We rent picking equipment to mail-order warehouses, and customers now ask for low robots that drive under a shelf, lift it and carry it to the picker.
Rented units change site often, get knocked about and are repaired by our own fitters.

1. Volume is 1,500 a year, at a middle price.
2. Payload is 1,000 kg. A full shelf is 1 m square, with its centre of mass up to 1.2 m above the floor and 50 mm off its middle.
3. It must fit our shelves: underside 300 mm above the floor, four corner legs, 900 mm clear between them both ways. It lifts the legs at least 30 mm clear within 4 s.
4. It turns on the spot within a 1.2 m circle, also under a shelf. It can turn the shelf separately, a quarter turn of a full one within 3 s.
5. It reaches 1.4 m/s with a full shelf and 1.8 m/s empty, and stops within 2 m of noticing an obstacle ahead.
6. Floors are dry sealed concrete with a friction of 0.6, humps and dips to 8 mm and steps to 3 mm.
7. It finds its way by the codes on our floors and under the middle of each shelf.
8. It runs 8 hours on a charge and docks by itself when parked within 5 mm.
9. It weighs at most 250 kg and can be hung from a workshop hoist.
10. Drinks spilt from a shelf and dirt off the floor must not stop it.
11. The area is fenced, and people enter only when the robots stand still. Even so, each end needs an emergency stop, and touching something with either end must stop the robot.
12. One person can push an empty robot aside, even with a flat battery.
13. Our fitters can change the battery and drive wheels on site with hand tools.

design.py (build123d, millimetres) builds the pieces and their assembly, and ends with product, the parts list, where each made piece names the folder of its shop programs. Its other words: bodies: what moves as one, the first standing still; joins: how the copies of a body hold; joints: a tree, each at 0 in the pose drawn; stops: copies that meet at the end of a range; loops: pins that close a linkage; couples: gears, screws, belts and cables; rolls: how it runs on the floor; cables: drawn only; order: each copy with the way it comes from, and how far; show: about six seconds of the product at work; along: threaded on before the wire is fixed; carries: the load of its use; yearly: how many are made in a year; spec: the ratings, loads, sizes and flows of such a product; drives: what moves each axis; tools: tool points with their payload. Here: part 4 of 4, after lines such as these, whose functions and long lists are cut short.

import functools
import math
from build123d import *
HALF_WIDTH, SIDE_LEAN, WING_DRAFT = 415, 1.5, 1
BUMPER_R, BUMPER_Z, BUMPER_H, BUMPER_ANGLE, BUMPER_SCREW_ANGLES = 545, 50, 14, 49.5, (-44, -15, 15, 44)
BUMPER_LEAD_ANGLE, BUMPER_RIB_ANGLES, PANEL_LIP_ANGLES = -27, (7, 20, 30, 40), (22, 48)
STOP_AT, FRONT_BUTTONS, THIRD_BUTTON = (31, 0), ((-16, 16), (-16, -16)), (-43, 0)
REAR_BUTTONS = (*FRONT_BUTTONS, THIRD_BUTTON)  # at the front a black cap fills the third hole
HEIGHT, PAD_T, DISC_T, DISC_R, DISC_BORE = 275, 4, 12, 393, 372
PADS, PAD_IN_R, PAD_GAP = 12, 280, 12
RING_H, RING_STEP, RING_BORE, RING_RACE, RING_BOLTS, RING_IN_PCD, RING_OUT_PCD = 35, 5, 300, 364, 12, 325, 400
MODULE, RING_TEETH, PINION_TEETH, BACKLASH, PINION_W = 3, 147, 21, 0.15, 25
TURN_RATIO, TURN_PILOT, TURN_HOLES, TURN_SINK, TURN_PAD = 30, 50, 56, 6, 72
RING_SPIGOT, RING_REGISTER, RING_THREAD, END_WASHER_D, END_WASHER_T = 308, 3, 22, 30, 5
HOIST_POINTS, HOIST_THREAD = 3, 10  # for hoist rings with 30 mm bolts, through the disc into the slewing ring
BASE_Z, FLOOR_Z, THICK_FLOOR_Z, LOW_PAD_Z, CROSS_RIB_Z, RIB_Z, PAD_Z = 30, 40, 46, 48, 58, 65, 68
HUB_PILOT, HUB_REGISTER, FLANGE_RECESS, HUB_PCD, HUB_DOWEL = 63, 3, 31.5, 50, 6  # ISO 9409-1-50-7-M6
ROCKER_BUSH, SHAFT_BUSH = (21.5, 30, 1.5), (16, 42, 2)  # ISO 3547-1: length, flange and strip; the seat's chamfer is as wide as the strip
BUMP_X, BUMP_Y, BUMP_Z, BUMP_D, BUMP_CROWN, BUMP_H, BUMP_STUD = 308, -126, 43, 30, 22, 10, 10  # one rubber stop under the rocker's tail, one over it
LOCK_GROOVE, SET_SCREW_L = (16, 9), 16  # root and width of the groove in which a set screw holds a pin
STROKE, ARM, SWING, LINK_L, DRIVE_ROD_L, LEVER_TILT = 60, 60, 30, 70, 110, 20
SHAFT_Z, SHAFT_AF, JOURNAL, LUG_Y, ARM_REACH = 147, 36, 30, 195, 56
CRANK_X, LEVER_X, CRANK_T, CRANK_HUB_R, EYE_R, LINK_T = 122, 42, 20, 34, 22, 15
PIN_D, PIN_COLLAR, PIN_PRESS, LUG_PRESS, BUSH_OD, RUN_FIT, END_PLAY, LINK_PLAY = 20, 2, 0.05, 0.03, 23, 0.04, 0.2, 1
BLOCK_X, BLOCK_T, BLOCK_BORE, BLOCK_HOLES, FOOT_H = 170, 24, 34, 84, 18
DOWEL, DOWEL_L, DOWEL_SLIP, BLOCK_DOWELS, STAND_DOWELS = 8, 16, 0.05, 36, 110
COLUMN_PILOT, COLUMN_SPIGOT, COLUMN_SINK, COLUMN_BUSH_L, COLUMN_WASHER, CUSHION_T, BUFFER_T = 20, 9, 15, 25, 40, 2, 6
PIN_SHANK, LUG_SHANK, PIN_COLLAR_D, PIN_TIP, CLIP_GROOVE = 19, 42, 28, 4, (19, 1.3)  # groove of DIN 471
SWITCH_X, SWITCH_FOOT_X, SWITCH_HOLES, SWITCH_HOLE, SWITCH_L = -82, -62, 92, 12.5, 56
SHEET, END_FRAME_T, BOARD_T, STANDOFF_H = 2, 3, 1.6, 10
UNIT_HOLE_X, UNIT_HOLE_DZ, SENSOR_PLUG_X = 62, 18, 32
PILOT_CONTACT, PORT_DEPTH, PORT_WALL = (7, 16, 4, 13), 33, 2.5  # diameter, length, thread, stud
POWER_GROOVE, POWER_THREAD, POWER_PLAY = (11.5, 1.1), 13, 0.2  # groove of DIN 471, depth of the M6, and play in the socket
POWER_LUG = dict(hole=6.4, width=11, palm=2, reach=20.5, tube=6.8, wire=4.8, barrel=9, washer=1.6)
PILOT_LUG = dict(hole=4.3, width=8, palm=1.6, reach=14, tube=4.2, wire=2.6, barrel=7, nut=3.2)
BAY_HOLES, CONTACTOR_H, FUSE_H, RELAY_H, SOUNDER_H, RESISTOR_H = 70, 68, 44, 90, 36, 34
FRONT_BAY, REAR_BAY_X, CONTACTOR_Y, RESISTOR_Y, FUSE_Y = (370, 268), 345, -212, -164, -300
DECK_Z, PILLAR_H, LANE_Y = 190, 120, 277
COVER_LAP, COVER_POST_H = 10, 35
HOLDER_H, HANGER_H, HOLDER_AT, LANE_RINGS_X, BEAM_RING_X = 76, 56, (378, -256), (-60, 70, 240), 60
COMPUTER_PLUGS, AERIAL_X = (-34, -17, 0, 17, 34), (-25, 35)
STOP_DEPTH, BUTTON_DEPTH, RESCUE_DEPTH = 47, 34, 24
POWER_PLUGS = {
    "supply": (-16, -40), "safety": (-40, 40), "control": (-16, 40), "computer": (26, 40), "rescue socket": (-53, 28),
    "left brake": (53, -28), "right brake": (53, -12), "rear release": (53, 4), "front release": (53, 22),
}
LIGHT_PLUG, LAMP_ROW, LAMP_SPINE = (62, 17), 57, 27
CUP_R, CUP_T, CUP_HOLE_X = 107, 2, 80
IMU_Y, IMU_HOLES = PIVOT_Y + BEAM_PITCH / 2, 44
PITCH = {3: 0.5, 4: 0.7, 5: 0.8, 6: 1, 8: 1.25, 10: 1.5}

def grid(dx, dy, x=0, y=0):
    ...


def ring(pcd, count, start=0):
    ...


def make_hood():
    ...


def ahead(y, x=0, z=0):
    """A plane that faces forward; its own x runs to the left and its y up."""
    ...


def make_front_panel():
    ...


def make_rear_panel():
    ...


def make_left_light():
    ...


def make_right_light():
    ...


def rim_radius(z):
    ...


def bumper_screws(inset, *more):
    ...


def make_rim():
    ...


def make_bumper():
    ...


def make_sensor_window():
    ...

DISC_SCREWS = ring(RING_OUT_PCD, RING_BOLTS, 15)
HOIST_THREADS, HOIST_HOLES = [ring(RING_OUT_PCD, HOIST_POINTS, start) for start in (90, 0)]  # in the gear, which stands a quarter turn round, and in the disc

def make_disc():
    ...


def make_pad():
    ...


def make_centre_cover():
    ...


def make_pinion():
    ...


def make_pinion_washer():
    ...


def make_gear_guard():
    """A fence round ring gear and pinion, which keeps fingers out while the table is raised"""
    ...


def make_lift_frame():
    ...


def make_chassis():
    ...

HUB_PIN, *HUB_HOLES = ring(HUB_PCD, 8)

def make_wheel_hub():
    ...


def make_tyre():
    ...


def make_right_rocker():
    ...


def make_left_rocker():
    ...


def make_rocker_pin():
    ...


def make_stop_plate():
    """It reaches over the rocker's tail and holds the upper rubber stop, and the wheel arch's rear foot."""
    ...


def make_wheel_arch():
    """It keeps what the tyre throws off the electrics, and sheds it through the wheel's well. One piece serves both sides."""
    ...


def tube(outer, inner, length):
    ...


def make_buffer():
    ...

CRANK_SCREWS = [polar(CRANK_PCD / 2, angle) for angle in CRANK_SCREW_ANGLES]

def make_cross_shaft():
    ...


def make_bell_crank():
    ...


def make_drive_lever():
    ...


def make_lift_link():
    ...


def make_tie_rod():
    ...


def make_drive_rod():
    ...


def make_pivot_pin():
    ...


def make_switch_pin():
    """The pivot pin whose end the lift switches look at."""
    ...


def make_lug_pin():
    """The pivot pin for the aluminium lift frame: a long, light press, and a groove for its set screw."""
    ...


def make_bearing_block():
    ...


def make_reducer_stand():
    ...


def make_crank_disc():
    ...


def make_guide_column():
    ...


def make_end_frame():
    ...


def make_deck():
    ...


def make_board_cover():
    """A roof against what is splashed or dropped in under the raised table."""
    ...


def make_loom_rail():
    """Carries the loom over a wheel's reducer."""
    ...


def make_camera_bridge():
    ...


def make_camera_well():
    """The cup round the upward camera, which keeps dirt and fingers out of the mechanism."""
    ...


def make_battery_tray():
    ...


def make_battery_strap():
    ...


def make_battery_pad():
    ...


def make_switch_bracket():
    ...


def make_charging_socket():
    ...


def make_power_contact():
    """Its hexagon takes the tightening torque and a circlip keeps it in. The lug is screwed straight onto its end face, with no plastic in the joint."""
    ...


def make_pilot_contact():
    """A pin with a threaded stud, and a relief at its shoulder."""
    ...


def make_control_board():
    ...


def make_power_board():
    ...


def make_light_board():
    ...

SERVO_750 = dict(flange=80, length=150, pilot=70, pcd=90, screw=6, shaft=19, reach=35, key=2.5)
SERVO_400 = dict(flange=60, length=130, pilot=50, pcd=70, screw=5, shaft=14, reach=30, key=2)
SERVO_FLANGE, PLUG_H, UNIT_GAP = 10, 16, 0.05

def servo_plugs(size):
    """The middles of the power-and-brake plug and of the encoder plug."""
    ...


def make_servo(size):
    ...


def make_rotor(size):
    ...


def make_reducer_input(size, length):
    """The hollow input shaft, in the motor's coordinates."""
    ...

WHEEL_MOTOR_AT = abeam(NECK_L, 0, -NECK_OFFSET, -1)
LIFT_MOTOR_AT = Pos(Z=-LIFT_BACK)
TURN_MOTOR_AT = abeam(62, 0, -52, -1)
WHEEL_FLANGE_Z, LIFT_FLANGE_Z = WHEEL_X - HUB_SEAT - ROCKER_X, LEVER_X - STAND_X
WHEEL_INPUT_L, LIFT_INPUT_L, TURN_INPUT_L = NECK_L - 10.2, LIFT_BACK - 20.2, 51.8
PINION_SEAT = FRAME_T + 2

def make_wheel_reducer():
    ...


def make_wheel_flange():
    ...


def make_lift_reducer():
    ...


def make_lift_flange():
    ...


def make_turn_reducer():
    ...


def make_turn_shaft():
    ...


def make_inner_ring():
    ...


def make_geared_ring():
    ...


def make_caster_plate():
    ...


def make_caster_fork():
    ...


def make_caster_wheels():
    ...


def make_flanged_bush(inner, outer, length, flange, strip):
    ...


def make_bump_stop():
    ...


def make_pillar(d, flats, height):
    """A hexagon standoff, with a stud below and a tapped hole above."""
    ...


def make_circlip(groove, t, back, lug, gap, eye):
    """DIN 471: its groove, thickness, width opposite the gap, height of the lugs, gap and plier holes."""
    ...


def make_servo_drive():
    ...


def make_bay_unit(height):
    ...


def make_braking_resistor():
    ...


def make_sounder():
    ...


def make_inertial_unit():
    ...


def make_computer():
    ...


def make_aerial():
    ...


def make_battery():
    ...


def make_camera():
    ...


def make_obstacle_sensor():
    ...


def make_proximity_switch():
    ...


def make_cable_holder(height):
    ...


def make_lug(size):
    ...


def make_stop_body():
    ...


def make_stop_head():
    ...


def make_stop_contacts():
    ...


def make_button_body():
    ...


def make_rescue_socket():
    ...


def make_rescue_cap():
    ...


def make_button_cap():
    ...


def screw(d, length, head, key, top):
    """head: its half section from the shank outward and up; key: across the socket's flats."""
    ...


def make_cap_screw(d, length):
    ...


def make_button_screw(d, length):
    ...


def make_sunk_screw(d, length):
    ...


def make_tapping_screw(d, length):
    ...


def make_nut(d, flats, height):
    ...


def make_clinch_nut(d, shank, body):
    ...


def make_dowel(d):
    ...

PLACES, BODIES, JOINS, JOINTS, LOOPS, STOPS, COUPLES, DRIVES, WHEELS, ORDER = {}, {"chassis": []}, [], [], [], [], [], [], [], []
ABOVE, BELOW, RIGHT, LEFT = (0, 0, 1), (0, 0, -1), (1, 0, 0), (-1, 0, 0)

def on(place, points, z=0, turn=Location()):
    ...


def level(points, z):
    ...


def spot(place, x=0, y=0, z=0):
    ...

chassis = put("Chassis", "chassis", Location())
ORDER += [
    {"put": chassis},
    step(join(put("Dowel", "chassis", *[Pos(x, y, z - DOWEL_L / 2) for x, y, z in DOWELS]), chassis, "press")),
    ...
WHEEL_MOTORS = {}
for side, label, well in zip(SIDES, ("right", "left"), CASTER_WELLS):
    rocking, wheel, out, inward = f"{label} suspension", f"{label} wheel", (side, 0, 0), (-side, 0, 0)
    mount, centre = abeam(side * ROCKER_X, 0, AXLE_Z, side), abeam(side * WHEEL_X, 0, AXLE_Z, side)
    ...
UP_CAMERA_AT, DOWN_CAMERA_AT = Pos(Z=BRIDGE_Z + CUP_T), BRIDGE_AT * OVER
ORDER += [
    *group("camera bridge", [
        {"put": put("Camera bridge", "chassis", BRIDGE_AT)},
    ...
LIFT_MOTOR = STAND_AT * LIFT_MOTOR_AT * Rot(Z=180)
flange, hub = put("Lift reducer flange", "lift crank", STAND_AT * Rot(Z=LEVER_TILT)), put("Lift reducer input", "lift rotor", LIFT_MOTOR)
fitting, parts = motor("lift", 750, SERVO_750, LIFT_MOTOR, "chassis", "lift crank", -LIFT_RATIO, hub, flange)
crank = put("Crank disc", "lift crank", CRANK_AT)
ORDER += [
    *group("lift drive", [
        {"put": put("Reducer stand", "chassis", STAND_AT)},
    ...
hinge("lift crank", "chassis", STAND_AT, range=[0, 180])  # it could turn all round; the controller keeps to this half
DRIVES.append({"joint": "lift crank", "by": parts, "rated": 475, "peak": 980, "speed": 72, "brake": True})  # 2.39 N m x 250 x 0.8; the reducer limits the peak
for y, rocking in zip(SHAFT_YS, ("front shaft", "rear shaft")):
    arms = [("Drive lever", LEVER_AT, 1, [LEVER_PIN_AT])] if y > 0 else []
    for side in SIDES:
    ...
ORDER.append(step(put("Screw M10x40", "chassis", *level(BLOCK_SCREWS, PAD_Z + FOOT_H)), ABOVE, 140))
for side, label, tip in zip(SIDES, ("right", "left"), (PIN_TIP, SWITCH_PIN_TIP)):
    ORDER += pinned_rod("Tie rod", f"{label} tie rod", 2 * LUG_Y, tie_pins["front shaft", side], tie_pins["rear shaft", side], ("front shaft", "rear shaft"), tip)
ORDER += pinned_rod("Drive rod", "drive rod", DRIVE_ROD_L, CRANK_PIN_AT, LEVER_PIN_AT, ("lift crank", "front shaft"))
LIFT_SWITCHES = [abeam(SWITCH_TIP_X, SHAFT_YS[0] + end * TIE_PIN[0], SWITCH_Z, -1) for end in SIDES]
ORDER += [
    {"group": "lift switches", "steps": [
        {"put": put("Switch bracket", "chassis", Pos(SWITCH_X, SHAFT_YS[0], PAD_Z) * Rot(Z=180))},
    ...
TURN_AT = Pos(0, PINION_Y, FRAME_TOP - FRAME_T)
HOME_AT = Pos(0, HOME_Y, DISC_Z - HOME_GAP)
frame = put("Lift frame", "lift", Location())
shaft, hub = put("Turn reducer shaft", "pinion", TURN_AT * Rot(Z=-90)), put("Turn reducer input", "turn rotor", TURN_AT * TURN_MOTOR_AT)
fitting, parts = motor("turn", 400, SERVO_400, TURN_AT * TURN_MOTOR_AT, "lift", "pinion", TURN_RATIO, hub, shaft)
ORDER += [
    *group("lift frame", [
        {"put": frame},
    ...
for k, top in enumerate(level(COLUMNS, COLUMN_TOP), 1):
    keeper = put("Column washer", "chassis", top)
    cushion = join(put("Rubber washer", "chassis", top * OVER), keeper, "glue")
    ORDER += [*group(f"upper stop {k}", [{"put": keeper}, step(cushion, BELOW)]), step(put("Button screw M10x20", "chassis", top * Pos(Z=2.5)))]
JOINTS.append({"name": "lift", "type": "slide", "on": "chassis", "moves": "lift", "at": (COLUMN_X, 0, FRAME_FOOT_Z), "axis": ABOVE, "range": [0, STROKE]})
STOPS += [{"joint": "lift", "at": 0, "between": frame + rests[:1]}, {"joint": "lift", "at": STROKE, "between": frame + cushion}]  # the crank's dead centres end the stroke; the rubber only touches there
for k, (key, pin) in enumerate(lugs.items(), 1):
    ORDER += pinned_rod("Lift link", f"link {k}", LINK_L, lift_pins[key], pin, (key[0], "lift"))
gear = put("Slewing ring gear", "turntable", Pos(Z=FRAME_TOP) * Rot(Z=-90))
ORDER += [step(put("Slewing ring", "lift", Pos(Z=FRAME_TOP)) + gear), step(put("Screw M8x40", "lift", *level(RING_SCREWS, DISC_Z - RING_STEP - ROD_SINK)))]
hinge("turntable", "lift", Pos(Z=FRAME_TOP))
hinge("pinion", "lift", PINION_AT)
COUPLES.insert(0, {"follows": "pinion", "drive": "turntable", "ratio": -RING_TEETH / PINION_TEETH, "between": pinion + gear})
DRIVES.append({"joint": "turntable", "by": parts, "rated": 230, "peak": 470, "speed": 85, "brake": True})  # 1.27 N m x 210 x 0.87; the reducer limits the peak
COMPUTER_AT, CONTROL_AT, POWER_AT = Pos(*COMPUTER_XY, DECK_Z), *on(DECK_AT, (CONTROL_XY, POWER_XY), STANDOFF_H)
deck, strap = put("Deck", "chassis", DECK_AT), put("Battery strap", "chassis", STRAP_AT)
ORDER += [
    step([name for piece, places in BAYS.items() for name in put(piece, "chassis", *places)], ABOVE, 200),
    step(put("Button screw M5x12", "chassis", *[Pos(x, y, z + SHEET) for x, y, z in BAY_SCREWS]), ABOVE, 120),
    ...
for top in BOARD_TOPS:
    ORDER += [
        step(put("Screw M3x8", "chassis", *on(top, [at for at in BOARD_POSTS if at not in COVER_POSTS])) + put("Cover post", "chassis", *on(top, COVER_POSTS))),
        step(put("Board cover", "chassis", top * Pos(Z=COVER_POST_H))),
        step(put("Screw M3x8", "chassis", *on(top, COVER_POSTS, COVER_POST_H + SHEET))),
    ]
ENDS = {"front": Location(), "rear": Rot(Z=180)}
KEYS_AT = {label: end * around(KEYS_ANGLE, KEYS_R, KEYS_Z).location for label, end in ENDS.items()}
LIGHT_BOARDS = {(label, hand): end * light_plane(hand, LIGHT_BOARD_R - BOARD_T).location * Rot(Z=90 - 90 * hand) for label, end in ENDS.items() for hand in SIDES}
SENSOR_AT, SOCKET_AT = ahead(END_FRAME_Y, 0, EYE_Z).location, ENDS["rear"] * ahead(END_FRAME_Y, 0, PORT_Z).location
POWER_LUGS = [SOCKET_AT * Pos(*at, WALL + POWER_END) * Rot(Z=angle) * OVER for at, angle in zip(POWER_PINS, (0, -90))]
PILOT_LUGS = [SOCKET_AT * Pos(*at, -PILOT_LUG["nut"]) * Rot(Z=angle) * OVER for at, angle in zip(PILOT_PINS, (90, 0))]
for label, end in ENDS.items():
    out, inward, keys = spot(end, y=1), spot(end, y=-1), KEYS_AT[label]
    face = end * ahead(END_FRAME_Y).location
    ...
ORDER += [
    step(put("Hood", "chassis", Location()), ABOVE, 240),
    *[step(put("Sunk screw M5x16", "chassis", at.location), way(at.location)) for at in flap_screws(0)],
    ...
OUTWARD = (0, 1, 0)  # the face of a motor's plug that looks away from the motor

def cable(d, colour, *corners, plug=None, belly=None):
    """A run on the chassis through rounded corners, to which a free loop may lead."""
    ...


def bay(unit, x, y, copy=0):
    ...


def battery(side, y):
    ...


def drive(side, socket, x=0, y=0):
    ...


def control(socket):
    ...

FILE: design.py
def power(socket):
    return spot(POWER_AT, *POWER_PLUGS[socket], BOARD_T)


def computer(socket):
    return spot(COMPUTER_AT, COMPUTER_PLUGS[socket], -53, 16)


def lug(place, size):
    return spot(place, size["reach"], 0, size["tube"] / 2)


def behind(place, at, depth):
    return spot(place, *at, -depth)


def servo(body, place, size, socket, face):
    """Where a cable leaves a motor's plug, by the face given in the motor's coordinates."""
    at = servo_plugs(size)[socket] + Vector(11 * face[0], PLUG_H / 2 * face[1], 10 * face[2])
    return body, spot(place, *at), spot(Rot(*place.orientation), *face)


def bumper(end):
    """Through the rim and over the chassis' edge."""
    return [spot(ENDS[end] * Rot(Z=BUMPER_LEAD_ANGLE), 0, r, z) for r, z in ((rim_radius(BUMPER_Z), BUMPER_Z), (523, BUMPER_Z), (516, RIB_Z + 4))]


CABLES = [
    cable(8, "orange", (264, -76, 220), (264, 22, 220), (224, 91, 196), drive(1, 0), plug=servo("right suspension", WHEEL_MOTORS[1], SERVO_750, 0, OUTWARD), belly=(251, -132, 237)),  # right wheel motor and brake
    cable(8, "orange", (-264, -76, 220), (-264, 20, 220), (-224, 91, 196), drive(-1, 0), plug=servo("left suspension", WHEEL_MOTORS[-1], SERVO_750, 0, OUTWARD), belly=(-251, -132, 237)),  # left wheel motor and brake
    cable(7, "orange", (263, -76, 233), (263, 26, 233), (224, 113, 191), drive(1, 1), plug=servo("lift", TURN_AT * TURN_MOTOR_AT, SERVO_400, 0, OUTWARD), belly=(261, -141, 244)),  # turning motor and brake
    cable(5, "green", (262, -76, 204), (262, 15, 204), (243, 94, 204), (216, 135, 186), drive(1, 2, -8), plug=servo("lift", TURN_AT * TURN_MOTOR_AT, SERVO_400, 1, LEFT), belly=(193, -171, 232)),  # turning encoder
    cable(5, "green", (274, -76, 220), (274, 30, 220), (232, 135, 187), drive(1, 2, 8), plug=servo("right suspension", WHEEL_MOTORS[1], SERVO_750, 1, LEFT), belly=(306, -155, 215)),  # right wheel encoder
    cable(5, "green", (-274, -76, 228), (-274, 16, 228), (-232, 97, 193), (-232, 135, 193), drive(-1, 2, 8), plug=servo("left suspension", WHEEL_MOTORS[-1], SERVO_750, 1, RIGHT), belly=(-301, -180, 230)),  # left wheel encoder
    cable(8, "orange", servo("chassis", LIFT_MOTOR, SERVO_750, 0, RIGHT)[1], (-144, 343, 88), (-174, 271, 178), (-224, 113, 211), drive(-1, 1)),  # lift motor and brake
    cable(5, "green", servo("chassis", LIFT_MOTOR, SERVO_750, 1, RIGHT)[1], (-190, 348, 88), (-190, 265, 180), (-216, 135, 195), drive(-1, 2, -8)),  # lift encoder
    cable(6, "red", lug(POWER_LUGS[0], POWER_LUG), (42, -469, 162), (158, -469, 157), (289, -307, 181), bay("Charge fuse", 15, -7)),  # charging contact to charge fuse, plus
    cable(6, "red", bay("Charge fuse", -15, -7), (259, -307, 182), (189, -325, 180), battery(1, 24)),  # charge fuse to battery, plus
    cable(6, "black", lug(POWER_LUGS[1], POWER_LUG), (0, -469, 82), (165, -466, 124), (207, -391, 170), (207, -339, 180), battery(1, 10)),  # charging contact to battery, minus
    cable(6, "red", battery(-1, -8), (-191, -357, 180), (-259, -307, 182), bay("Main fuse", 15, -7)),  # battery to main fuse, plus
    cable(6, "black", battery(-1, -22), (-192, -371, 180), (-274, -307, 182), bay("Main fuse", 0, -7)),  # battery to main fuse, minus
    cable(6, "red", bay("Main fuse", -15, 7), (-289, -293, 189), (-345, -219, 163), bay("Contactor", 0, -7)),  # main fuse to contactor, plus
    cable(6, "black", bay("Main fuse", -15, -7), (-289, -307, 189), (-345, -230, 162), (-360, -219, 127), bay("Contactor", -15, -7)),  # main fuse to contactor, minus
    cable(6, "red", bay("Contactor", 15, 7), (-330, -205, 137), (-308, -129, 212), (-263, -129, 212), (-263, -89, 193), (-263, 15, 193), (-232, 152, 197), drive(-1, 3, 8, -5)),  # contactor to left drive, plus
    cable(6, "black", bay("Contactor", 0, 7), (-345, -205, 120), (-345, -205, 135), (-298, -126, 193), (-271, -86, 193), (-271, 26, 193), (-232, 162, 207), drive(-1, 3, 8, 5)),  # contactor to left drive, minus
    cable(6, "red", drive(-1, 3, -8, -5), (-216, 152, 201), (-259, 204, 189), (-199, 222, 155), (-199, 131, 84), (-111, 131, 57), (123, 131, 57), (179, 131, 196), (216, 152, 196), drive(1, 3, -8, -5)),  # left to right drive, plus
    cable(6, "black", drive(-1, 3, -8, 5), (-216, 162, 196), (-216, 219, 196), (-191, 203, 146), (-191, 139, 89), (-107, 139, 57), (125, 139, 57), (173, 139, 196), (216, 162, 196), drive(1, 3, -8, 5)),  # left to right drive, minus
    cable(5, "orange", bay("Braking resistor", 0, 0), (REAR_BAY_X, RESISTOR_Y, 115), (288, -100, 193), (266, -90, 193), (266, 43, 193), (232, 175, 193), drive(1, 4, 8, -4)),  # right braking resistor
    cable(5, "orange", bay("Braking resistor", 0, 0, 1), (-REAR_BAY_X, RESISTOR_Y, 113), (-289, -107, 221), (-274, -87, 200), (-274, 41, 200), (-241, 158, 200), (-232, 175, 181), drive(-1, 4, 8, -4)),  # left braking resistor
    cable(5, "grey", bay("Main fuse", 0, 7), (-274, -293, 177), (-342, -214, 177), (-267, -92, 201), (-267, 14, 201), (-267, 78, 209), (-334, 200, 234), power("supply")),  # main fuse to power board
    cable(5, "yellow", bay("Safety relay", -15, 7), (363, 253, 178), (232, 183, 191), drive(1, 4, 8, 4)),  # stop signal, both torque-off channels, brake and logic supply of the right drive
    cable(5, "yellow", bay("Safety relay", -15, -7), (377, 253, 177), (310, 192, 187), (201, 138, 172), (125, 148, 64), (106, 138, 64), (-107, 138, 64), (-126, 153, 65), (-145, 140, 84), (-194, 140, 111), (-210, 140, 225), (-239, 179, 225), (-216, 179, 178), drive(-1, 4, -8)),  # the same of the left drive
    cable(5, "blue", spot(UP_CAMERA_AT, 31, 0, 16), spot(UP_CAMERA_AT, CUP_HOLE_X, 0, 16), (80, 0, 139), (72, 75, 139), (-28, 75, 69), (-28, 174, 69), (-89, 239, 190), (-126, 301, 206), computer(4)),  # upward camera
    cable(5, "blue", spot(DOWN_CAMERA_AT, 31, 0, 16), (0, 60, 148), (-67, 60, 108), (-67, 77, 85), (-35, 77, 69), (-35, 174, 69), (-96, 237, 189), (-143, 300, 206), computer(3)),  # downward camera
    cable(5, "blue", spot(SENSOR_AT, SENSOR_PLUG_X, 0, -8), (-32, 441, 166), (-93, 386, 227), (-168, 287, 227), (-194, 287, 206), computer(0)),  # obstacle sensor
    cable(4, "grey", power("computer"), (-292, 280, 230), (-177, 278, 206), computer(1)),  # 12 V to the computer
    cable(3, "blue", computer(2), (-160, 300, 206), (-135, 284, 207), (70, 284, 207), (99, 319, 223), (107, 332, 223), control("computer")),  # serial line
    cable(3, "grey", (118, 263, 193), (139, 263, 193), (139, 271, 216), (144, 320, 225), control("home switch"), plug=("lift", spot(HOME_AT, z=-SWITCH_L), BELOW), belly=(69, 195, 203)),  # home switch
    cable(3, "grey", spot(LIFT_SWITCHES[0], z=-SWITCH_L), (-22, 281, 95), (-25, 304, 194), (40, 274, 197), (69, 274, 197), (79, 264, 213), (116, 320, 225), control("lift switch 1")),  # lift switch 1
    cable(3, "grey", spot(LIFT_SWITCHES[1], z=-SWITCH_L), (-22, 221, 95), (4, 221, 181), (41, 270, 197), (88, 270, 197), (88, 270, 223), (130, 320, 223), control("lift switch 2")),  # lift switch 2
    cable(3, "violet", (0, IMU_Y, PAD_Z + 24), (0, 213, 99), (22, 230, 178), (47, 271, 203), (67, 270, 201), (78, 258, 209), (176, 320, 234), control("inertial unit")),  # CAN and supply, inertial unit
    cable(4, "grey", power("safety"), (-358, 280, 230), (-284, 274, 230), (-116, 279, 207), (266, 279, 207), (363, 286, 170), bay("Safety relay", 18, 7)),  # 24 V to the safety relay and for the brakes
    cable(3.5, "grey", power("control"), (-334, 280, 224), (-244, 267, 224), (-93, 284, 216), (70, 284, 216), (103, 326, 230), (190, 404, 230), control("supply")),  # 24 V to the control board
    cable(4, "yellow", bay("Contactor", -15, 7), (-360, -205, 128), (-282, -105, 223), (-274, -83, 206), (-274, 86, 206), (-236, 154, 210), (-173, 247, 191), (-93, 274, 207), (246, 274, 207), (363, 263, 172), bay("Safety relay", -5, 7)),  # contactor coil and mirror contact
    cable(4, "yellow", behind(KEYS_AT["front"], STOP_AT, STOP_DEPTH), (-278, 343, 150), (-263, 320, 198), (-100, 279, 194), (-85, 279, 202), (264, 279, 202), (363, 275, 172), bay("Safety relay", 7, 7)),  # front stop button
    cable(4, "yellow", behind(KEYS_AT["rear"], STOP_AT, STOP_DEPTH), (273, -335, 150), (373, -289, 130), (373, -259, 130), (297, -96, 187), (274, -89, 192), (274, 57, 192), (377, 260, 183), bay("Safety relay", -8, -7)),  # rear stop button
    cable(2.5, "yellow", *bumper("front"), (224, 439, 69), (317, 349, 153), (377, 286, 171), bay("Safety relay", 18, -7)),  # front bumper
    cable(2.5, "yellow", *bumper("rear"), (-222, -435, 69), (-283, -411, 104), (-373, -293, 133), (-373, -255, 133), (-328, -180, 187), (-269, -90, 206), (-269, 10, 206), (-269, 93, 218), (-195, 230, 211), (-99, 264, 211), (-84, 274, 211), (249, 274, 211), (377, 268, 168), bay("Safety relay", 0, -7)),  # rear bumper
    cable(3.5, "yellow", bay("Safety relay", 9, -7), (377, 277, 169), (247, 353, 220), (213, 390, 223), control("safety relay")),  # state and reset of the safety relay
    cable(3, "violet", drive(1, 5, 8), (232, 201, 180), (190, 290, 223), (190, 320, 223), control("drives")),  # CAN, right drive
    cable(3, "violet", drive(1, 5, -8), (216, 201, 184), (200, 147, 184), (124, 121, 63), (105, 132, 63), (-114, 132, 63), (-193, 142, 102), (-206, 183, 184), (-216, 201, 184), drive(-1, 5, -8)),  # CAN, left drive
    cable(3, "violet", battery(-1, 20), (-210, -329, 180), (-344, -220, 183), (-264, -99, 207), (-264, 10, 207), (-264, 92, 218), (-165, 245, 203), (-85, 274, 215), (65, 274, 215), (118, 308, 215), (204, 320, 224), control("battery")),  # CAN, battery
    cable(4, "grey", bay("Sounder", -14, 0), (331, -212, 149), (274, -89, 212), (274, 25, 212), (261, 152, 214), (206, 300, 230), (213, 344, 224), control("sounder")),  # sounder
    cable(4, "white", behind(LIGHT_BOARDS["front", 1], LIGHT_PLUG, 0), (-356, 328, 167), (-213, 307, 217), (-132, 307, 217), (-85, 284, 221), (68, 284, 221), (86, 284, 240), (86, 368, 230), (116, 404, 230), control("front left light")),  # front left light
    cable(4, "white", behind(LIGHT_BOARDS["front", -1], LIGHT_PLUG, 0), (352, 324, 133), (219, 386, 227), (204, 404, 227), control("front right light")),  # front right light
    cable(4, "white", behind(LIGHT_BOARDS["rear", -1], LIGHT_PLUG, 0), (-355, -326, 133), (-373, -281, 138), (-373, -262, 138), (-373, -249, 143), (-332, -182, 191), (-268, -95, 214), (-274, -81, 211), (-274, 12, 211), (-261, 94, 225), (-182, 248, 200), (-146, 293, 212), (-84, 279, 212), (66, 279, 212), (89, 294, 212), (89, 312, 212), (93, 323, 227), (107, 344, 227), control("rear left light")),  # rear left light
    cable(4, "white", behind(LIGHT_BOARDS["rear", 1], LIGHT_PLUG, 0), (353, -324, 167), (378, -284, 138), (378, -241, 138), (274, -83, 206), (274, 11, 206), (231, 212, 191), (193, 302, 228), (213, 376, 228), control("rear right light")),  # rear right light
    cable(3, "grey", behind(KEYS_AT["front"], FRONT_BUTTONS[0], BUTTON_DEPTH), (-250, 384, 166), (-228, 311, 208), (-83, 284, 226), (69, 284, 226), (111, 385, 224), (130, 404, 224), control("front button")),  # front button
    cable(3, "grey", behind(KEYS_AT["rear"], REAR_BUTTONS[0], BUTTON_DEPTH), (237, -367, 166), (373, -284, 139), (373, -244, 139), (271, -94, 202), (274, -79, 201), (274, 46, 201), (230, 219, 201), (203, 300, 223), (213, 332, 223), control("rear button")),  # rear button
    cable(3, "grey", behind(KEYS_AT["rear"], REAR_BUTTONS[1], BUTTON_DEPTH), (247, -380, 134), (293, -333, 148), (373, -292, 135), (373, -263, 135), (378, -244, 131), (295, -90, 197), (274, -90, 197), (274, 10, 197), (263, 158, 199), (173, 224, 222), (70, 274, 220), (-85, 274, 220), (-265, 246, 221), power("rear release")),  # rear brake release button
    cable(3, "grey", behind(KEYS_AT["front"], FRONT_BUTTONS[1], BUTTON_DEPTH), (-248, 382, 134), (-240, 328, 211), (-265, 264, 237), power("front release")),  # front brake release button
    cable(3, "grey", behind(KEYS_AT["front"], THIRD_BUTTON, RESCUE_DEPTH), (-234, 409, 150), (-255, 328, 212), (-371, 268, 221), power("rescue socket")),  # rescue socket
    cable(3, "grey", power("left brake"), (-265, 212, 222), (-232, 201, 217), drive(-1, 5, 8)),  # release of the left wheel brake
    cable(3, "grey", power("right brake"), (-265, 228, 220), (-149, 262, 225), (-85, 279, 222), (65, 279, 222), (117, 259, 222), (170, 222, 209), (216, 179, 176), drive(1, 4, -8)),  # release of the right wheel brake
    cable(3, "grey", behind(KEYS_AT["rear"], REAR_BUTTONS[2], BUTTON_DEPTH), (228, -401, 150), (190, -353, 180), battery(1, -4)),  # main switch to battery
    cable(2.5, "grey", lug(PILOT_LUGS[0], PILOT_LUG), (-19, -479, 166), (-19, -473, 181), (40, -470, 181), (176, -458, 175), (205, -373, 180), battery(1, -24)),  # pilot contact 1
    cable(2.5, "grey", lug(PILOT_LUGS[1], PILOT_LUG), (37, -479, 144), (170, -455, 165), (194, -404, 165), (194, -363, 180), battery(1, -14)),  # pilot contact 2
]

# ======== The product

BIG_SERVO = "servo motor 48 V 750 W, 2.39 N m, 3000 rpm, 80 flange, with spring brake and absolute encoder"
SMALL_SERVO = "servo motor 48 V 400 W, 1.27 N m, 3000 rpm, 60 flange, with spring brake and absolute encoder"
WHEEL_GEARING = "right-angle planetary reducer 90, 15 to 1, 110 N m, sealed flange output on taper rollers"
LIFT_GEARING = "cycloidal reducer 170 with spur input stage, 250 to 1, 490 N m, sealed flange output on its own bearing for 19 kN and 1400 N m of tilt"
TURN_GEARING = "right-angle planetary reducer 64, 30 to 1, 44 N m, sealed, keyed shaft 20"
SLEWING_RING = "four-point ball slewing ring bearing 300 x 447 x 35, sealed, gear of 147 teeth, module 3"
CASTER = "low twin-wheel swivel castor 75, crowned polyurethane, 400 kg, plate 90 x 90, holes 70 x 70"
STOP = "emergency stop button 22 mm, low 40 mm head, twist release, 2 NC"
BUTTON = "panel push button 22 mm, flush, 5 A, lit 24 V, with plug"
RESCUE = "two-pole panel socket 22 mm, 24 V 5 A, keyed, with flush dust cap and nut"
LINED = "mild steel strip with sintered bronze and PTFE lining"


def placed(piece, shape):
    return [place * shape for place in PLACES[piece]]


def made(folder, material, finish, **more):
    return {"folder": folder, "material": material, "finish": finish, **more}


def bought(name, material, finish, grams, **more):
    return {"bought": name, "material": material, "finish": finish, "grams": grams, **more}


def female(d, places, depth, pitch=None):
    return [{"male": False, "d": d, "pitch": pitch or PITCH[d], "from": spot(at), "to": spot(at, z=depth)} for at in places]


def male(d, start, end, pitch=None, place=Location()):
    return [{"male": True, "d": d, "pitch": pitch or PITCH[d], "from": spot(place, z=start), "to": spot(place, z=end)}]


def motor_threads(size, place):
    return female(size["screw"], on(place, ring(size["pcd"], 4, 45)), 12)


if __name__ == "__main__":
    assembly = Compound(children=[
        *placed("Hood", make_hood()),  # Hood
        *placed("Front panel", make_front_panel()),  # Front panel
        *placed("Rear panel", make_rear_panel()),  # Rear panel
        *placed("Rim", make_rim()),  # Rim
        *placed("Left light", make_left_light()),  # Left light
        *placed("Right light", make_right_light()),  # Right light
        *placed("Sensor window", make_sensor_window()),  # Sensor window
        *placed("Disc", make_disc()),  # Disc
        *placed("Pad", make_pad()),  # Pad
        *placed("Centre cover", make_centre_cover()),  # Centre cover
        *placed("Pinion", make_pinion()),  # Pinion
        *placed("Pinion washer", make_pinion_washer()),  # Pinion washer
        *placed("Gear guard", make_gear_guard()),  # Gear guard
        *placed("Battery pad", make_battery_pad()),  # Battery pad
        *placed("Camera well", make_camera_well()),  # Camera well
        *placed("Lift frame", make_lift_frame()),  # Lift frame
        *placed("Chassis", make_chassis()),  # Chassis
        *placed("Wheel hub", make_wheel_hub()),  # Wheel hub
        *placed("Tyre", make_tyre()),  # Tyre
        *placed("Right rocker", make_right_rocker()),  # Right rocker
        *placed("Left rocker", make_left_rocker()),  # Left rocker
        *placed("Rocker pin", make_rocker_pin()),  # Rocker pin
        *placed("Stop plate", make_stop_plate()),  # Stop plate
        *placed("Wheel arch", make_wheel_arch()),  # Wheel arch
        *placed("Buffer", make_buffer()),  # Buffer
        *placed("Cross shaft", make_cross_shaft()),  # Cross shaft
        *placed("Bell crank", make_bell_crank()),  # Bell crank
        *placed("Drive lever", make_drive_lever()),  # Drive lever
        *placed("Lift link", make_lift_link()),  # Lift link
        *placed("Tie rod", make_tie_rod()),  # Tie rod
        *placed("Drive rod", make_drive_rod()),  # Drive rod
        *placed("Pivot pin", make_pivot_pin()),  # Pivot pin
        *placed("Switch pin", make_switch_pin()),  # Switch pin
        *placed("Lug pin", make_lug_pin()),  # Lug pin
        *placed("Bearing block", make_bearing_block()),  # Bearing block
        *placed("Reducer stand", make_reducer_stand()),  # Reducer stand
        *placed("Crank disc", make_crank_disc()),  # Crank disc
        *placed("Guide column", make_guide_column()),  # Guide column
        *placed("End frame", make_end_frame()),  # End frame
        *placed("Deck", make_deck()),  # Deck
        *placed("Board cover", make_board_cover()),  # Board cover
        *placed("Loom rail", make_loom_rail()),  # Loom rail
        *placed("Camera bridge", make_camera_bridge()),  # Camera bridge
        *placed("Battery tray", make_battery_tray()),  # Battery tray
        *placed("Battery strap", make_battery_strap()),  # Battery strap
        *placed("Switch bracket", make_switch_bracket()),  # Switch bracket
        *placed("Charging socket", make_charging_socket()),  # Charging socket
        *placed("Power contact", make_power_contact()),  # Power contact
        *placed("Pilot contact", make_pilot_contact()),  # Pilot contact
        *placed("Control board", make_control_board()),  # Control board
        *placed("Power board", make_power_board()),  # Power board
        *placed("Light board", make_light_board()),  # Light board
        *placed("Servo 750 W", make_servo(SERVO_750)),  # Servo 750 W
        *placed("Servo 750 W rotor", make_rotor(SERVO_750)),  # Servo 750 W rotor
        *placed("Servo 400 W", make_servo(SERVO_400)),  # Servo 400 W
        *placed("Servo 400 W rotor", make_rotor(SERVO_400)),  # Servo 400 W rotor
        *placed("Wheel reducer", make_wheel_reducer()),  # Wheel reducer
        *placed("Wheel reducer flange", make_wheel_flange()),  # Wheel reducer flange
        *placed("Wheel reducer input", make_reducer_input(SERVO_750, WHEEL_INPUT_L)),  # Wheel reducer input
        *placed("Lift reducer", make_lift_reducer()),  # Lift reducer
        *placed("Lift reducer flange", make_lift_flange()),  # Lift reducer flange
        *placed("Lift reducer input", make_reducer_input(SERVO_750, LIFT_INPUT_L)),  # Lift reducer input
        *placed("Turn reducer", make_turn_reducer()),  # Turn reducer
        *placed("Turn reducer shaft", make_turn_shaft()),  # Turn reducer shaft
        *placed("Turn reducer input", make_reducer_input(SERVO_400, TURN_INPUT_L)),  # Turn reducer input
        *placed("Slewing ring", make_inner_ring()),  # Slewing ring
        *placed("Slewing ring gear", make_geared_ring()),  # Slewing ring gear
        *placed("Caster plate", make_caster_plate()),  # Caster plate
        *placed("Caster fork", make_caster_fork()),  # Caster fork
        *placed("Caster wheels", make_caster_wheels()),  # Caster wheels
        *placed("Rocker bush", make_flanged_bush(PIN_D, BUSH_OD, *ROCKER_BUSH)),  # Rocker bush
        *placed("Bump stop", make_bump_stop()),  # Bump stop
        *placed("Pivot bush", tube(BUSH_OD, PIN_D, LINK_T)),  # Pivot bush
        *placed("Column bush", tube(BLOCK_BORE, JOURNAL, COLUMN_BUSH_L)),  # Column bush
        *placed("Shaft bush", make_flanged_bush(JOURNAL, BLOCK_BORE, *SHAFT_BUSH)),  # Shaft bush
        *placed("Circlip", make_circlip(CLIP_GROOVE[0], 1.2, 2.6, 4, 3.6, 2)),  # Circlip
        *placed("Contact circlip", make_circlip(POWER_GROOVE[0], 1, 1.8, 3.3, 3.3, 1.7)),  # Contact circlip
        *placed("Battery", make_battery()),  # Battery
        *placed("Servo drive", make_servo_drive()),  # Servo drive
        *placed("Contactor", make_bay_unit(CONTACTOR_H)),  # Contactor
        *placed("Main fuse", make_bay_unit(FUSE_H)),  # Main fuse
        *placed("Charge fuse", make_bay_unit(FUSE_H)),  # Charge fuse
        *placed("Braking resistor", make_braking_resistor()),  # Braking resistor
        *placed("Safety relay", make_bay_unit(RELAY_H)),  # Safety relay
        *placed("Sounder", make_sounder()),  # Sounder
        *placed("Inertial unit", make_inertial_unit()),  # Inertial unit
        *placed("Computer", make_computer()),  # Computer
        *placed("Aerial", make_aerial()),  # Aerial
        *placed("Code camera", make_camera()),  # Code camera
        *placed("Obstacle sensor", make_obstacle_sensor()),  # Obstacle sensor
        *placed("Proximity switch", make_proximity_switch()),  # Proximity switch
        *placed("Cable holder", make_cable_holder(HOLDER_H)),  # Cable holder
        *placed("Cable hanger", make_cable_holder(HANGER_H)),  # Cable hanger

        *placed("Power lug", make_lug(POWER_LUG)),  # Power lug
        *placed("Pilot lug", make_lug(PILOT_LUG)),  # Pilot lug
        *placed("Rubber washer", tube(COLUMN_WASHER, JOURNAL + 1, CUSHION_T)),  # Rubber washer
        *placed("Bumper", make_bumper()),  # Bumper
        *placed("Stop button", make_stop_body()),  # Stop button
        *placed("Stop button head", make_stop_head()),  # Stop button head
        *placed("Stop button nut", tube(29, 22, 6)),  # Stop button nut
        *placed("Stop button contacts", make_stop_contacts()),  # Stop button contacts
        *placed("Push button", make_button_body()),  # Push button
        *placed("Push button cap", make_button_cap()),  # Push button cap
        *placed("Push button nut", make_nut(22, 25, 3)),  # Push button nut
        *placed("Rescue socket", make_rescue_socket()),  # Rescue socket
        *placed("Rescue socket cap", make_rescue_cap()),  # Rescue socket cap
        *placed("Rescue socket nut", make_nut(22, 25, 3)),  # Rescue socket nut
        *placed("Column washer", tube(COLUMN_WASHER, 10.5, 2.5)),  # Column washer
        *placed("Deck pillar", make_pillar(5, 10, PILLAR_H)),  # Deck pillar
        *placed("Cover post", make_pillar(3, 5.5, COVER_POST_H)),  # Cover post
        *placed("Screw M3x8", make_cap_screw(3, 8)),  # Screw M3x8
        *placed("Screw M5x20", make_cap_screw(5, 20)),  # Screw M5x20
        *placed("Screw M6x16", make_cap_screw(6, 16)),  # Screw M6x16
        *placed("Screw M6x20", make_cap_screw(6, 20)),  # Screw M6x20
        *placed("Screw M6x30", make_cap_screw(6, 30)),  # Screw M6x30
        *placed("Screw M8x16", make_cap_screw(8, 16)),  # Screw M8x16
        *placed("Screw M8x25", make_cap_screw(8, 25)),  # Screw M8x25
        *placed("Screw M8x30", make_cap_screw(8, 30)),  # Screw M8x30
        *placed("Screw M8x40", make_cap_screw(8, 40)),  # Screw M8x40
        *placed("Screw M8x45", make_cap_screw(8, 45)),  # Screw M8x45
        *placed("Screw M10x40", make_cap_screw(10, 40)),  # Screw M10x40
        *placed("Button screw M4x6", make_button_screw(4, 6)),  # Button screw M4x6
        *placed("Button screw M4x8", make_button_screw(4, 8)),  # Button screw M4x8
        *placed("Button screw M4x10", make_button_screw(4, 10)),  # Button screw M4x10
        *placed("Button screw M4x12", make_button_screw(4, 12)),  # Button screw M4x12
        *placed("Button screw M5x10", make_button_screw(5, 10)),  # Button screw M5x10
        *placed("Button screw M5x12", make_button_screw(5, 12)),  # Button screw M5x12
        *placed("Button screw M5x20", make_button_screw(5, 20)),  # Button screw M5x20
        *placed("Button screw M10x20", make_button_screw(10, 20)),  # Button screw M10x20
        *placed("Button screw M10x30", make_button_screw(10, 30)),  # Button screw M10x30
        *placed("Sunk screw M5x16", make_sunk_screw(5, 16)),  # Sunk screw M5x16
        *placed("Sunk screw M6x20", make_sunk_screw(6, 20)),  # Sunk screw M6x20
        *placed("Sunk screw M8x30", make_sunk_screw(8, 30)),  # Sunk screw M8x30
        *placed("Set screw", screw(8, SET_SCREW_L, [(4, 0)], 4, 0)),  # Set screw
        *placed("Tapping screw 2.9x13", make_tapping_screw(2.9, 13)),  # Tapping screw 2.9x13
        *placed("Tapping screw 4.2x13", make_tapping_screw(4.2, 13)),  # Tapping screw 4.2x13
        *placed("Nut M4", make_nut(4, 7, 3.2)),  # Nut M4
        *placed("Washer M6", tube(12, 6.4, POWER_LUG["washer"])),  # Washer M6
        *placed("Spring washer M6", tube(11.8, 6.1, POWER_LUG["washer"])),  # Spring washer M6
        *placed("Switch nut", make_nut(12, 18, 6)),  # Switch nut
        *placed("Clinch nut M4", make_clinch_nut(4, 5.4, 7.9)),  # Clinch nut M4
        *placed("Clinch nut M5", make_clinch_nut(5, 6.4, 8.7)),  # Clinch nut M5
        *placed("Standoff", tube(4.2, 3, STANDOFF_H)),  # Standoff
        *placed("Dowel", make_dowel(DOWEL)),  # Dowel
        *placed("Hub dowel", make_dowel(HUB_DOWEL)),  # Hub dowel
    ])

product = {
    "name": "Shelf-carrying warehouse robot, 1000 kg",
    "yearly": 1500,
    "pieces": {
        "Hood": made("hood", "ABS", "silver paint"),
        "Front panel": made("front_panel", "PC-ABS", "black plastic"),
        "Rear panel": made("rear_panel", "PC-ABS", "black plastic"),
        "Rim": made("rim", "ABS", "silver paint"),
        "Left light": made("left_light", "PC", "#d4d6f0 plastic"),
        "Right light": made("right_light", "PC", "#d4d6f0 plastic"),
        "Sensor window": made("sensor_window", "acrylic", "smoked clear"),  # dark to the eye, clear to infrared
        "Disc": made("disc", "aluminium 6061-T6", "#3c3e40 paint"),
        "Pad": made("pad", "rubber NBR", "black rubber"),
        "Centre cover": made("centre_cover", "ABS", "#2e2e2c plastic"),
        "Pinion": made("pinion", "alloy steel 42CrMo4", "blackened steel"),
        "Pinion washer": made("pinion_washer", "structural steel S355", "zinc steel"),
        "Gear guard": made("gear_guard", "PP", "black plastic"),
        "Battery pad": made("battery_pad", "foam", "black rubber"),
        "Camera well": made("camera_well", "ABS", "black plastic"),
        "Lift frame": made("lift_frame", "aluminium A356", "cast aluminium"),
        "Chassis": made("chassis", "aluminium A356", "cast aluminium"),  # the foundry delivers both A356 castings in T6
        "Wheel hub": made("wheel_hub", "cast iron", "light grey paint"),
        "Tyre": made("tyre", "TPU", "#d8b428 plastic"),  # 92 Shore A
        "Right rocker": made("right_rocker", "ductile iron", "dark grey paint"),
        "Left rocker": made("left_rocker", "ductile iron", "dark grey paint"),
        "Rocker pin": made("rocker_pin", "alloy steel 42CrMo4", "ground steel"),
        "Stop plate": made("stop_plate", "structural steel S355", "zinc steel"),
        "Wheel arch": made("wheel_arch", "PP", "black plastic"),
        "Buffer": made("buffer", "rubber NBR", "black rubber"),
        "Cross shaft": made("cross_shaft", "alloy steel 42CrMo4", "blackened steel"),
        "Bell crank": made("bell_crank", "structural steel S355", "zinc steel"),
        "Drive lever": made("drive_lever", "structural steel S355", "zinc steel"),
        "Lift link": made("lift_link", "structural steel S355", "zinc steel"),
        "Tie rod": made("tie_rod", "structural steel S355", "zinc steel"),
        "Drive rod": made("drive_rod", "structural steel S355", "zinc steel"),
        "Pivot pin": made("pivot_pin", "alloy steel 42CrMo4", "ground steel"),
        "Switch pin": made("switch_pin", "alloy steel 42CrMo4", "ground steel"),
        "Lug pin": made("lug_pin", "alloy steel 42CrMo4", "ground steel"),
        "Bearing block": made("bearing_block", "ductile iron", "dark grey paint"),
        "Reducer stand": made("reducer_stand", "ductile iron", "dark grey paint"),
        "Crank disc": made("crank_disc", "steel C45", "blackened steel"),
        "Guide column": made("guide_column", "steel C45", "blackened steel"),
        "End frame": made("end_frame", "mild steel S235", "black paint"),
        "Deck": made("deck", "galvanised steel DX51D", "zinc steel"),
        "Board cover": made("board_cover", "PC V0", "clear"),
        "Loom rail": made("loom_rail", "galvanised steel DX51D", "zinc steel"),
        "Camera bridge": made("camera_bridge", "mild steel S235", "black paint"),
        "Battery tray": made("battery_tray", "galvanised steel DX51D", "zinc steel"),
        "Battery strap": made("battery_strap", "galvanised steel DX51D", "zinc steel"),
        "Switch bracket": made("switch_bracket", "galvanised steel DX51D", "zinc steel"),
        "Charging socket": made("charging_socket", "PA6-GF30 V0", "black plastic"),
        "Power contact": made("power_contact", "copper", "silver"),
        "Pilot contact": made("pilot_contact", "copper", "silver", threads=male(4, -PILOT_CONTACT[3], -1.4)),
        "Control board": made("control_board", "FR4", "green"),
        "Power board": made("power_board", "FR4", "green"),
        "Light board": made("light_board", "FR4", "green"),
        "Servo 750 W": bought(BIG_SERVO, "aluminium", "black paint", 2500),
        "Servo 750 W rotor": bought(BIG_SERVO, "steel", "steel", 900),
        "Servo 400 W": bought(SMALL_SERVO, "aluminium", "black paint", 1350),
        "Servo 400 W rotor": bought(SMALL_SERVO, "steel", "steel", 450),
        "Wheel reducer": bought(WHEEL_GEARING, "steel", "grey paint", 3900, threads=motor_threads(SERVO_750, WHEEL_MOTOR_AT)),
        "Wheel reducer flange": bought(WHEEL_GEARING, "steel", "steel", 1500, threads=female(6, level(HUB_HOLES, WHEEL_FLANGE_Z), -16)),
        "Wheel reducer input": bought(WHEEL_GEARING, "steel", "steel", 450),
        "Lift reducer": bought(LIFT_GEARING, "steel", "grey paint", 7000, threads=motor_threads(SERVO_750, LIFT_MOTOR_AT)),
        "Lift reducer flange": bought(LIFT_GEARING, "steel", "steel", 3600, threads=female(8, level(CRANK_SCREWS, LIFT_FLANGE_Z), -16)),
        "Lift reducer input": bought(LIFT_GEARING, "steel", "steel", 200),
        "Turn reducer": bought(TURN_GEARING, "steel", "grey paint", 1700, threads=motor_threads(SERVO_400, TURN_MOTOR_AT) + female(5, level(grid(TURN_HOLES, TURN_HOLES), 0), -14)),
        "Turn reducer shaft": bought(TURN_GEARING, "steel", "steel", 350, threads=female(6, [Pos(Z=PINION_SEAT + PINION_W - 1)], -16)),
        "Turn reducer input": bought(TURN_GEARING, "steel", "steel", 180),
        "Slewing ring": bought(SLEWING_RING, "hardened steel", "blackened steel", 7600),
        "Slewing ring gear": bought(SLEWING_RING, "hardened steel", "steel", 10500, threads=female(8, level(DISC_SCREWS, RING_H), -RING_THREAD) + female(HOIST_THREAD, level(HOIST_THREADS, RING_H), -RING_THREAD)),
        "Caster plate": bought(CASTER, "steel", "zinc steel", 450),
        "Caster fork": bought(CASTER, "steel", "zinc steel", 700),
        "Caster wheels": bought(CASTER, "polyurethane on steel", "dark grey plastic", 1000),
        "Rocker bush": bought("flanged composite bush 20 x 23 x 21.5, flange 30", LINED, "tin-plated steel", 20),
        "Bump stop": bought("rubber buffer stop 30 x 10 M8, one stud 10 mm, 70 Shore A", "rubber NR on steel", "black rubber", 24, threads=male(8, -BUMP_STUD, 0)),
        "Pivot bush": bought("wrapped composite bush 20 x 23 x 15", LINED, "tin-plated steel", 12),
        "Column bush": bought("wrapped composite bush 30 x 34 x 25", LINED, "tin-plated steel", 38),
        "Shaft bush": bought("flanged composite bush 30 x 34 x 16, flange 42", LINED, "tin-plated steel", 32),
        "Circlip": bought("shaft circlip DIN 471 20 x 1.2, groove 19 x 1.3", "spring steel", "blackened spring steel", 1.3, flexible=True),
        "Contact circlip": bought("shaft circlip DIN 471 12 x 1, groove 11.5 x 1.1", "spring steel", "blackened spring steel", 0.5, flexible=True),
        "Battery": bought("lithium-ion battery 50.4 V 39 Ah with protection (BMS), thermistors, main and charge switches, on/off input and CAN", "steel", "#28507c paint", 16000),
        "Servo drive": bought("twin-channel servo drive 24 to 80 V, 2 x 20 A, 60 A peak, braking chopper, brake outputs with a forced-release input, two-channel safe torque off, 24 V logic supply, CANopen", "aluminium", "black paint", 900),
        "Contactor": bought("DC contactor 80 V 150 A, coil 24 V 4 W, with precharge and mirror contact", "pa6", "black plastic", 450),
        "Main fuse": bought("fuse and distribution block 80 V, fuses 63 A and 5 A", "pa6", "black plastic", 220),
        "Charge fuse": bought("covered fuse holder 80 V with bolt-down fuse 80 A", "pa6", "black plastic", 150),
        "Braking resistor": bought("aluminium-housed braking resistor 3.9 ohm 100 W, 2 kJ a pulse", "aluminium", "aluminium", 130),
        "Safety relay": bought("two-channel safety relay 24 V 3 W for stop buttons and 8k2 safety edges, with instant and delayed outputs, PL d", "pa6", "yellow plastic", 250),
        "Sounder": bought("sounder 24 V 1 W", "abs", "black plastic", 70),
        "Inertial unit": bought("six-axis inertial sensor 24 V 0.5 W, CAN", "aluminium", "#c86a1e paint", 60),
        "Computer": bought("fanless embedded computer 12 V 15 W with Wi-Fi and four Ethernet ports", "aluminium", "dark grey paint", 800, threads=[t for x in AERIAL_X for t in male(6.35, 0, 7, 0.706, ahead(48, x, 16).location)]),
        "Aerial": bought("Wi-Fi stub aerial, SMA", "abs", "black plastic", 8, threads=female(6.35, [Location()], 8, 0.706)),
        "Code camera": bought("code camera 12 V 4 W with LED ring, Ethernet", "aluminium", "black paint", 280),
        "Obstacle sensor": bought("infrared obstacle sensor 12 V 3 W, range 2 m", "aluminium", "black paint", 200, threads=female(4, level(ring(2 * UNIT_HOLE_X, 2), 0), 12)),
        "Proximity switch": bought("inductive proximity sensor M12 x 1, 24 V, PNP, 4 mm on all metals (factor 1)", "brass", "nickel", 30, threads=male(12, 3 - SWITCH_L, -1, 1)),
        "Cable holder": bought("screw-down cable guide ring 19 x 70", "pa6", "black plastic", 6),
        "Cable hanger": bought("screw-down cable guide ring 19 x 50", "pa6", "black plastic", 5),
        "Power lug": bought("bare ring terminal 10 mm2, M6", "copper, tinned", "tin", 3.6),
        "Pilot lug": bought("bare ring terminal 2.5 mm2, M4", "copper, tinned", "tin", 1.2),
        "Rubber washer": bought("flat rubber washer 40 x 31 x 2, 70 Shore A", "rubber NBR", "black rubber", 1),
        "Bumper": bought("safety edge 14 x 11, 8k2, on a curved aluminium rail", "rubber EPDM on aluminium", "black rubber", 210, threads=female(4, [at.location for at in bumper_screws(0)], 7)),
        "Stop button": bought(STOP, "pa6", "yellow plastic", 14, threads=male(22, -13, -0.5, 1.5)),
        "Stop button head": bought(STOP, "pa6", "red plastic", 14),
        "Stop button nut": bought(STOP, "pa6", "grey plastic", 4, threads=female(22, [Location()], 6, 1.5)),
        "Stop button contacts": bought(STOP, "pa6", "grey plastic", 28),
        "Push button": bought(BUTTON, "stainless steel 304", "stainless steel", 29, threads=male(22, -16, 0, 1)),
        "Push button cap": bought(BUTTON, "stainless steel 304", "stainless steel", 5),
        "Push button nut": bought(BUTTON, "nickel brass", "nickel", 5, threads=female(22, [Location()], 3, 1)),
        "Rescue socket": bought(RESCUE, "pa6", "black plastic", 10, threads=male(22, -12, 0, 1)),
        "Rescue socket cap": bought(RESCUE, "rubber NBR", "black rubber", 1.5),
        "Rescue socket nut": bought(RESCUE, "pa6", "black plastic", 0.6, threads=female(22, [Location()], 3, 1)),
        "Column washer": bought("mudguard washer 10.5 x 40 x 2.5, zinc steel", "steel", "zinc steel", 23),
        "Deck pillar": bought("hexagon standoff M5 x 120, male and female, 10 across flats", "steel", "zinc steel", 80, threads=male(5, -10, 0) + female(5, [Pos(Z=PILLAR_H)], -12.5)),
        "Cover post": bought("hexagon standoff M3 x 35, male and female, 5.5 across flats", "brass", "nickel", 8, threads=male(3, -6, 0) + female(3, [Pos(Z=COVER_POST_H)], -7.5)),
        "Screw M3x8": {"bought": "ISO4762 M3x8"},
        "Screw M5x20": {"bought": "ISO4762 M5x20"},
        "Screw M6x16": {"bought": "ISO4762 M6x16", "finish": "zinc steel"},
        "Screw M6x20": {"bought": "ISO4762 M6x20"},
        "Screw M6x30": {"bought": "ISO4762 M6x30"},
        "Screw M8x16": {"bought": "ISO4762 M8x16"},
        "Screw M8x25": {"bought": "ISO4762 M8x25"},
        "Screw M8x30": {"bought": "ISO4762 M8x30"},
        "Screw M8x40": {"bought": "ISO4762 M8x40"},
        "Screw M8x45": {"bought": "ISO4762 M8x45"},
        "Screw M10x40": {"bought": "ISO4762 M10x40"},
        "Button screw M4x6": {"bought": "ISO7380 M4x6"},
        "Button screw M4x8": {"bought": "ISO7380 M4x8"},
        "Button screw M4x10": {"bought": "ISO7380 M4x10"},
        "Button screw M4x12": {"bought": "ISO7380 M4x12"},
        "Button screw M5x10": {"bought": "ISO7380 M5x10"},
        "Button screw M5x12": {"bought": "ISO7380 M5x12"},
        "Button screw M5x20": {"bought": "ISO7380 M5x20", "finish": "zinc steel"},
        "Button screw M10x20": {"bought": "ISO7380 M10x20"},
        "Button screw M10x30": {"bought": "ISO7380 M10x30"},
        "Sunk screw M5x16": {"bought": "ISO10642 M5x16", "finish": "zinc steel"},
        "Sunk screw M6x20": {"bought": "ISO10642 M6x20"},
        "Sunk screw M8x30": {"bought": "ISO10642 M8x30"},
        "Set screw": {"bought": "ISO4026 M8x16"},
        "Tapping screw 2.9x13": {"bought": "TAPPING 2.9x13"},
        "Tapping screw 4.2x13": {"bought": "TAPPING 4.2x13"},
        "Nut M4": {"bought": "ISO4032 M4"},
        "Washer M6": {"bought": "ISO7089 M6"},
        "Spring washer M6": bought("spring lock washer M6, DIN 127 B, 6.1 x 11.8 x 1.6", "spring steel", "zinc steel", 0.86),  # 3.6 high when free; drawn pressed flat and without its slit
        "Switch nut": {"bought": "ISO4035 M12x1"},
        "Clinch nut M4": {"bought": "CLINCH M4"},
        "Clinch nut M5": {"bought": "CLINCH M5"},
        "Standoff": {"bought": "STANDOFF M3x10"},
        "Dowel": {"bought": "ISO2338 8x16"},
        "Hub dowel": {"bought": "ISO2338 6x16"},
    },
    "bodies": BODIES,
    "joins": JOINS,
    "joints": JOINTS,
    "loops": LOOPS,
    "stops": STOPS,
    "couples": COUPLES,
    "drives": DRIVES,
    "tools": [{"on": "Disc-1", "at": [0, 0, HEIGHT], "payload_kg": 1000}],
    "rolls": {"along": [0, 1, 0], "wheels": WHEELS},
    "carries": [{"on": [f"Pad-{k + 1}" for k in range(PADS)], "newtons": 9810}],
    # Rails; the battery gives 42 to 59 V, and the third rear button switches it on and off
    #   50 V, battery, 63 A fuse, contactor: both servo drives, 55 A rated and 130 A for a second (10 mm2 pair). From 62 V each drive's
    #     chopper burns up to 1 kW in its braking resistor, so they brake and lower with the battery full or cut off.
    #   50 V, battery, 5 A fuse: power board, whose converters take 36 to 160 V and lie behind a 64 V suppressor
    #   50 V, charging contacts, 80 A fuse: battery, 60 A; its charge switch closes when the pilot contacts find the charger
    #   24 V, power board, 1.3 A: 0.6 A to the control board (3.3 V on it), and through it lights, buttons, proximity switches, inertial
    #     unit and sounder; 0.7 A to the safety relay, and through it contactor coil and drive logic
    #   24 V, power board, 1.5 A: through the safety relay's contacts and the drives to the four brakes, and to the two release buttons
    #   24 V from outside, rescue socket, 2 A fuse: the two wheel brakes alone, 0.8 A
    #   12 V, power board, 2.2 A: computer, and through it both cameras and the obstacle sensor
    # Motors: the right drive runs the right wheel and the turntable, the left drive the left wheel and the lift. Each motor has
    #   one cable for phases and brake (the drive's brake output) and one for its encoder.
    # Stop circuit, category 1: both stop buttons (2 NC) and both bumper edges go to the safety relay. Its instant output starts the
    #   drives' quick stop. After 1.4 s its delayed outputs open both safe-torque-off channels of each drive, cut the brakes' 24 V by two
    #   contacts in series, and drop the contactor, whose mirror contact bars the reset if it has welded. Drive logic and encoders stay on.
    # Rescue: while the lower button at either end is held, it feeds the forced-release input of each drive's wheel channel, past the
    #   safety relay, and the robot can be pushed. With the battery dead, a 24 V hand pack with its own hold button does the same through
    #   the rescue socket. Torque stays off, lift and table stay braked, and the drives don't start while that input is live.
    #   To lift the empty robot, three hoist rings go into the M10 threads under the centre cover.
    # Limits of use: empty, 2 m/s and braking on a ramp of 1.5 m/s2, quick stop too.
    #   A full shelf has its centre of mass at most 1.2 m above the floor and 50 off the table's axis. With it:
    #   1.6 m/s, speeding up and backing at 0.5 m/s2, 90 degrees of the table in 2.2 s, and braking on the drives' ramp of 1.2 m/s2, quick
    #   stop too (1.4 m with 0.2 s to react). That stop pitches the body with 1350 N m, against 2150 that hold it down, or 1660 with the
    #   shelf 50 ahead. The floor is dry, with a friction of 0.6 and steps to 3 mm. The robots work in a fenced area, which people enter
    #   only when they are stopped.
    # Control board: CAN to drives, battery and inertial unit; serial line to the computer; inputs for three proximity
    #   switches and the upper button at each end; outputs for four light boards and the sounder.
    "cables": CABLES,
    "order": ORDER,
    "show": [
        {"light": True, "seconds": 0.3},
        {"move": {"roll": 400}, "seconds": 1.2},
        {"move": {"lift crank": 180}, "seconds": 2.5},
        {"move": {"turntable": 90}, "seconds": 1.5},
        {"move": {"roll": 0}, "seconds": 1.2},
        {"move": {"lift crank": 0}, "seconds": 2.5},
    ],
    "spec": {
        "size": [2 * HALF_WIDTH, 2 * BUMPER_R, HEIGHT], "grams": 195000, "volts": 50, "watts": 2650, "run_hours": 8,  # watts: all four motors at their rating; the hours are estimated for a mean of 240 W
        "work": [{"drive": "lift crank", "by": "motor", "out": "lift", "travel": STROKE, "newtons": 9810, "rated": 475000}],
    },
}
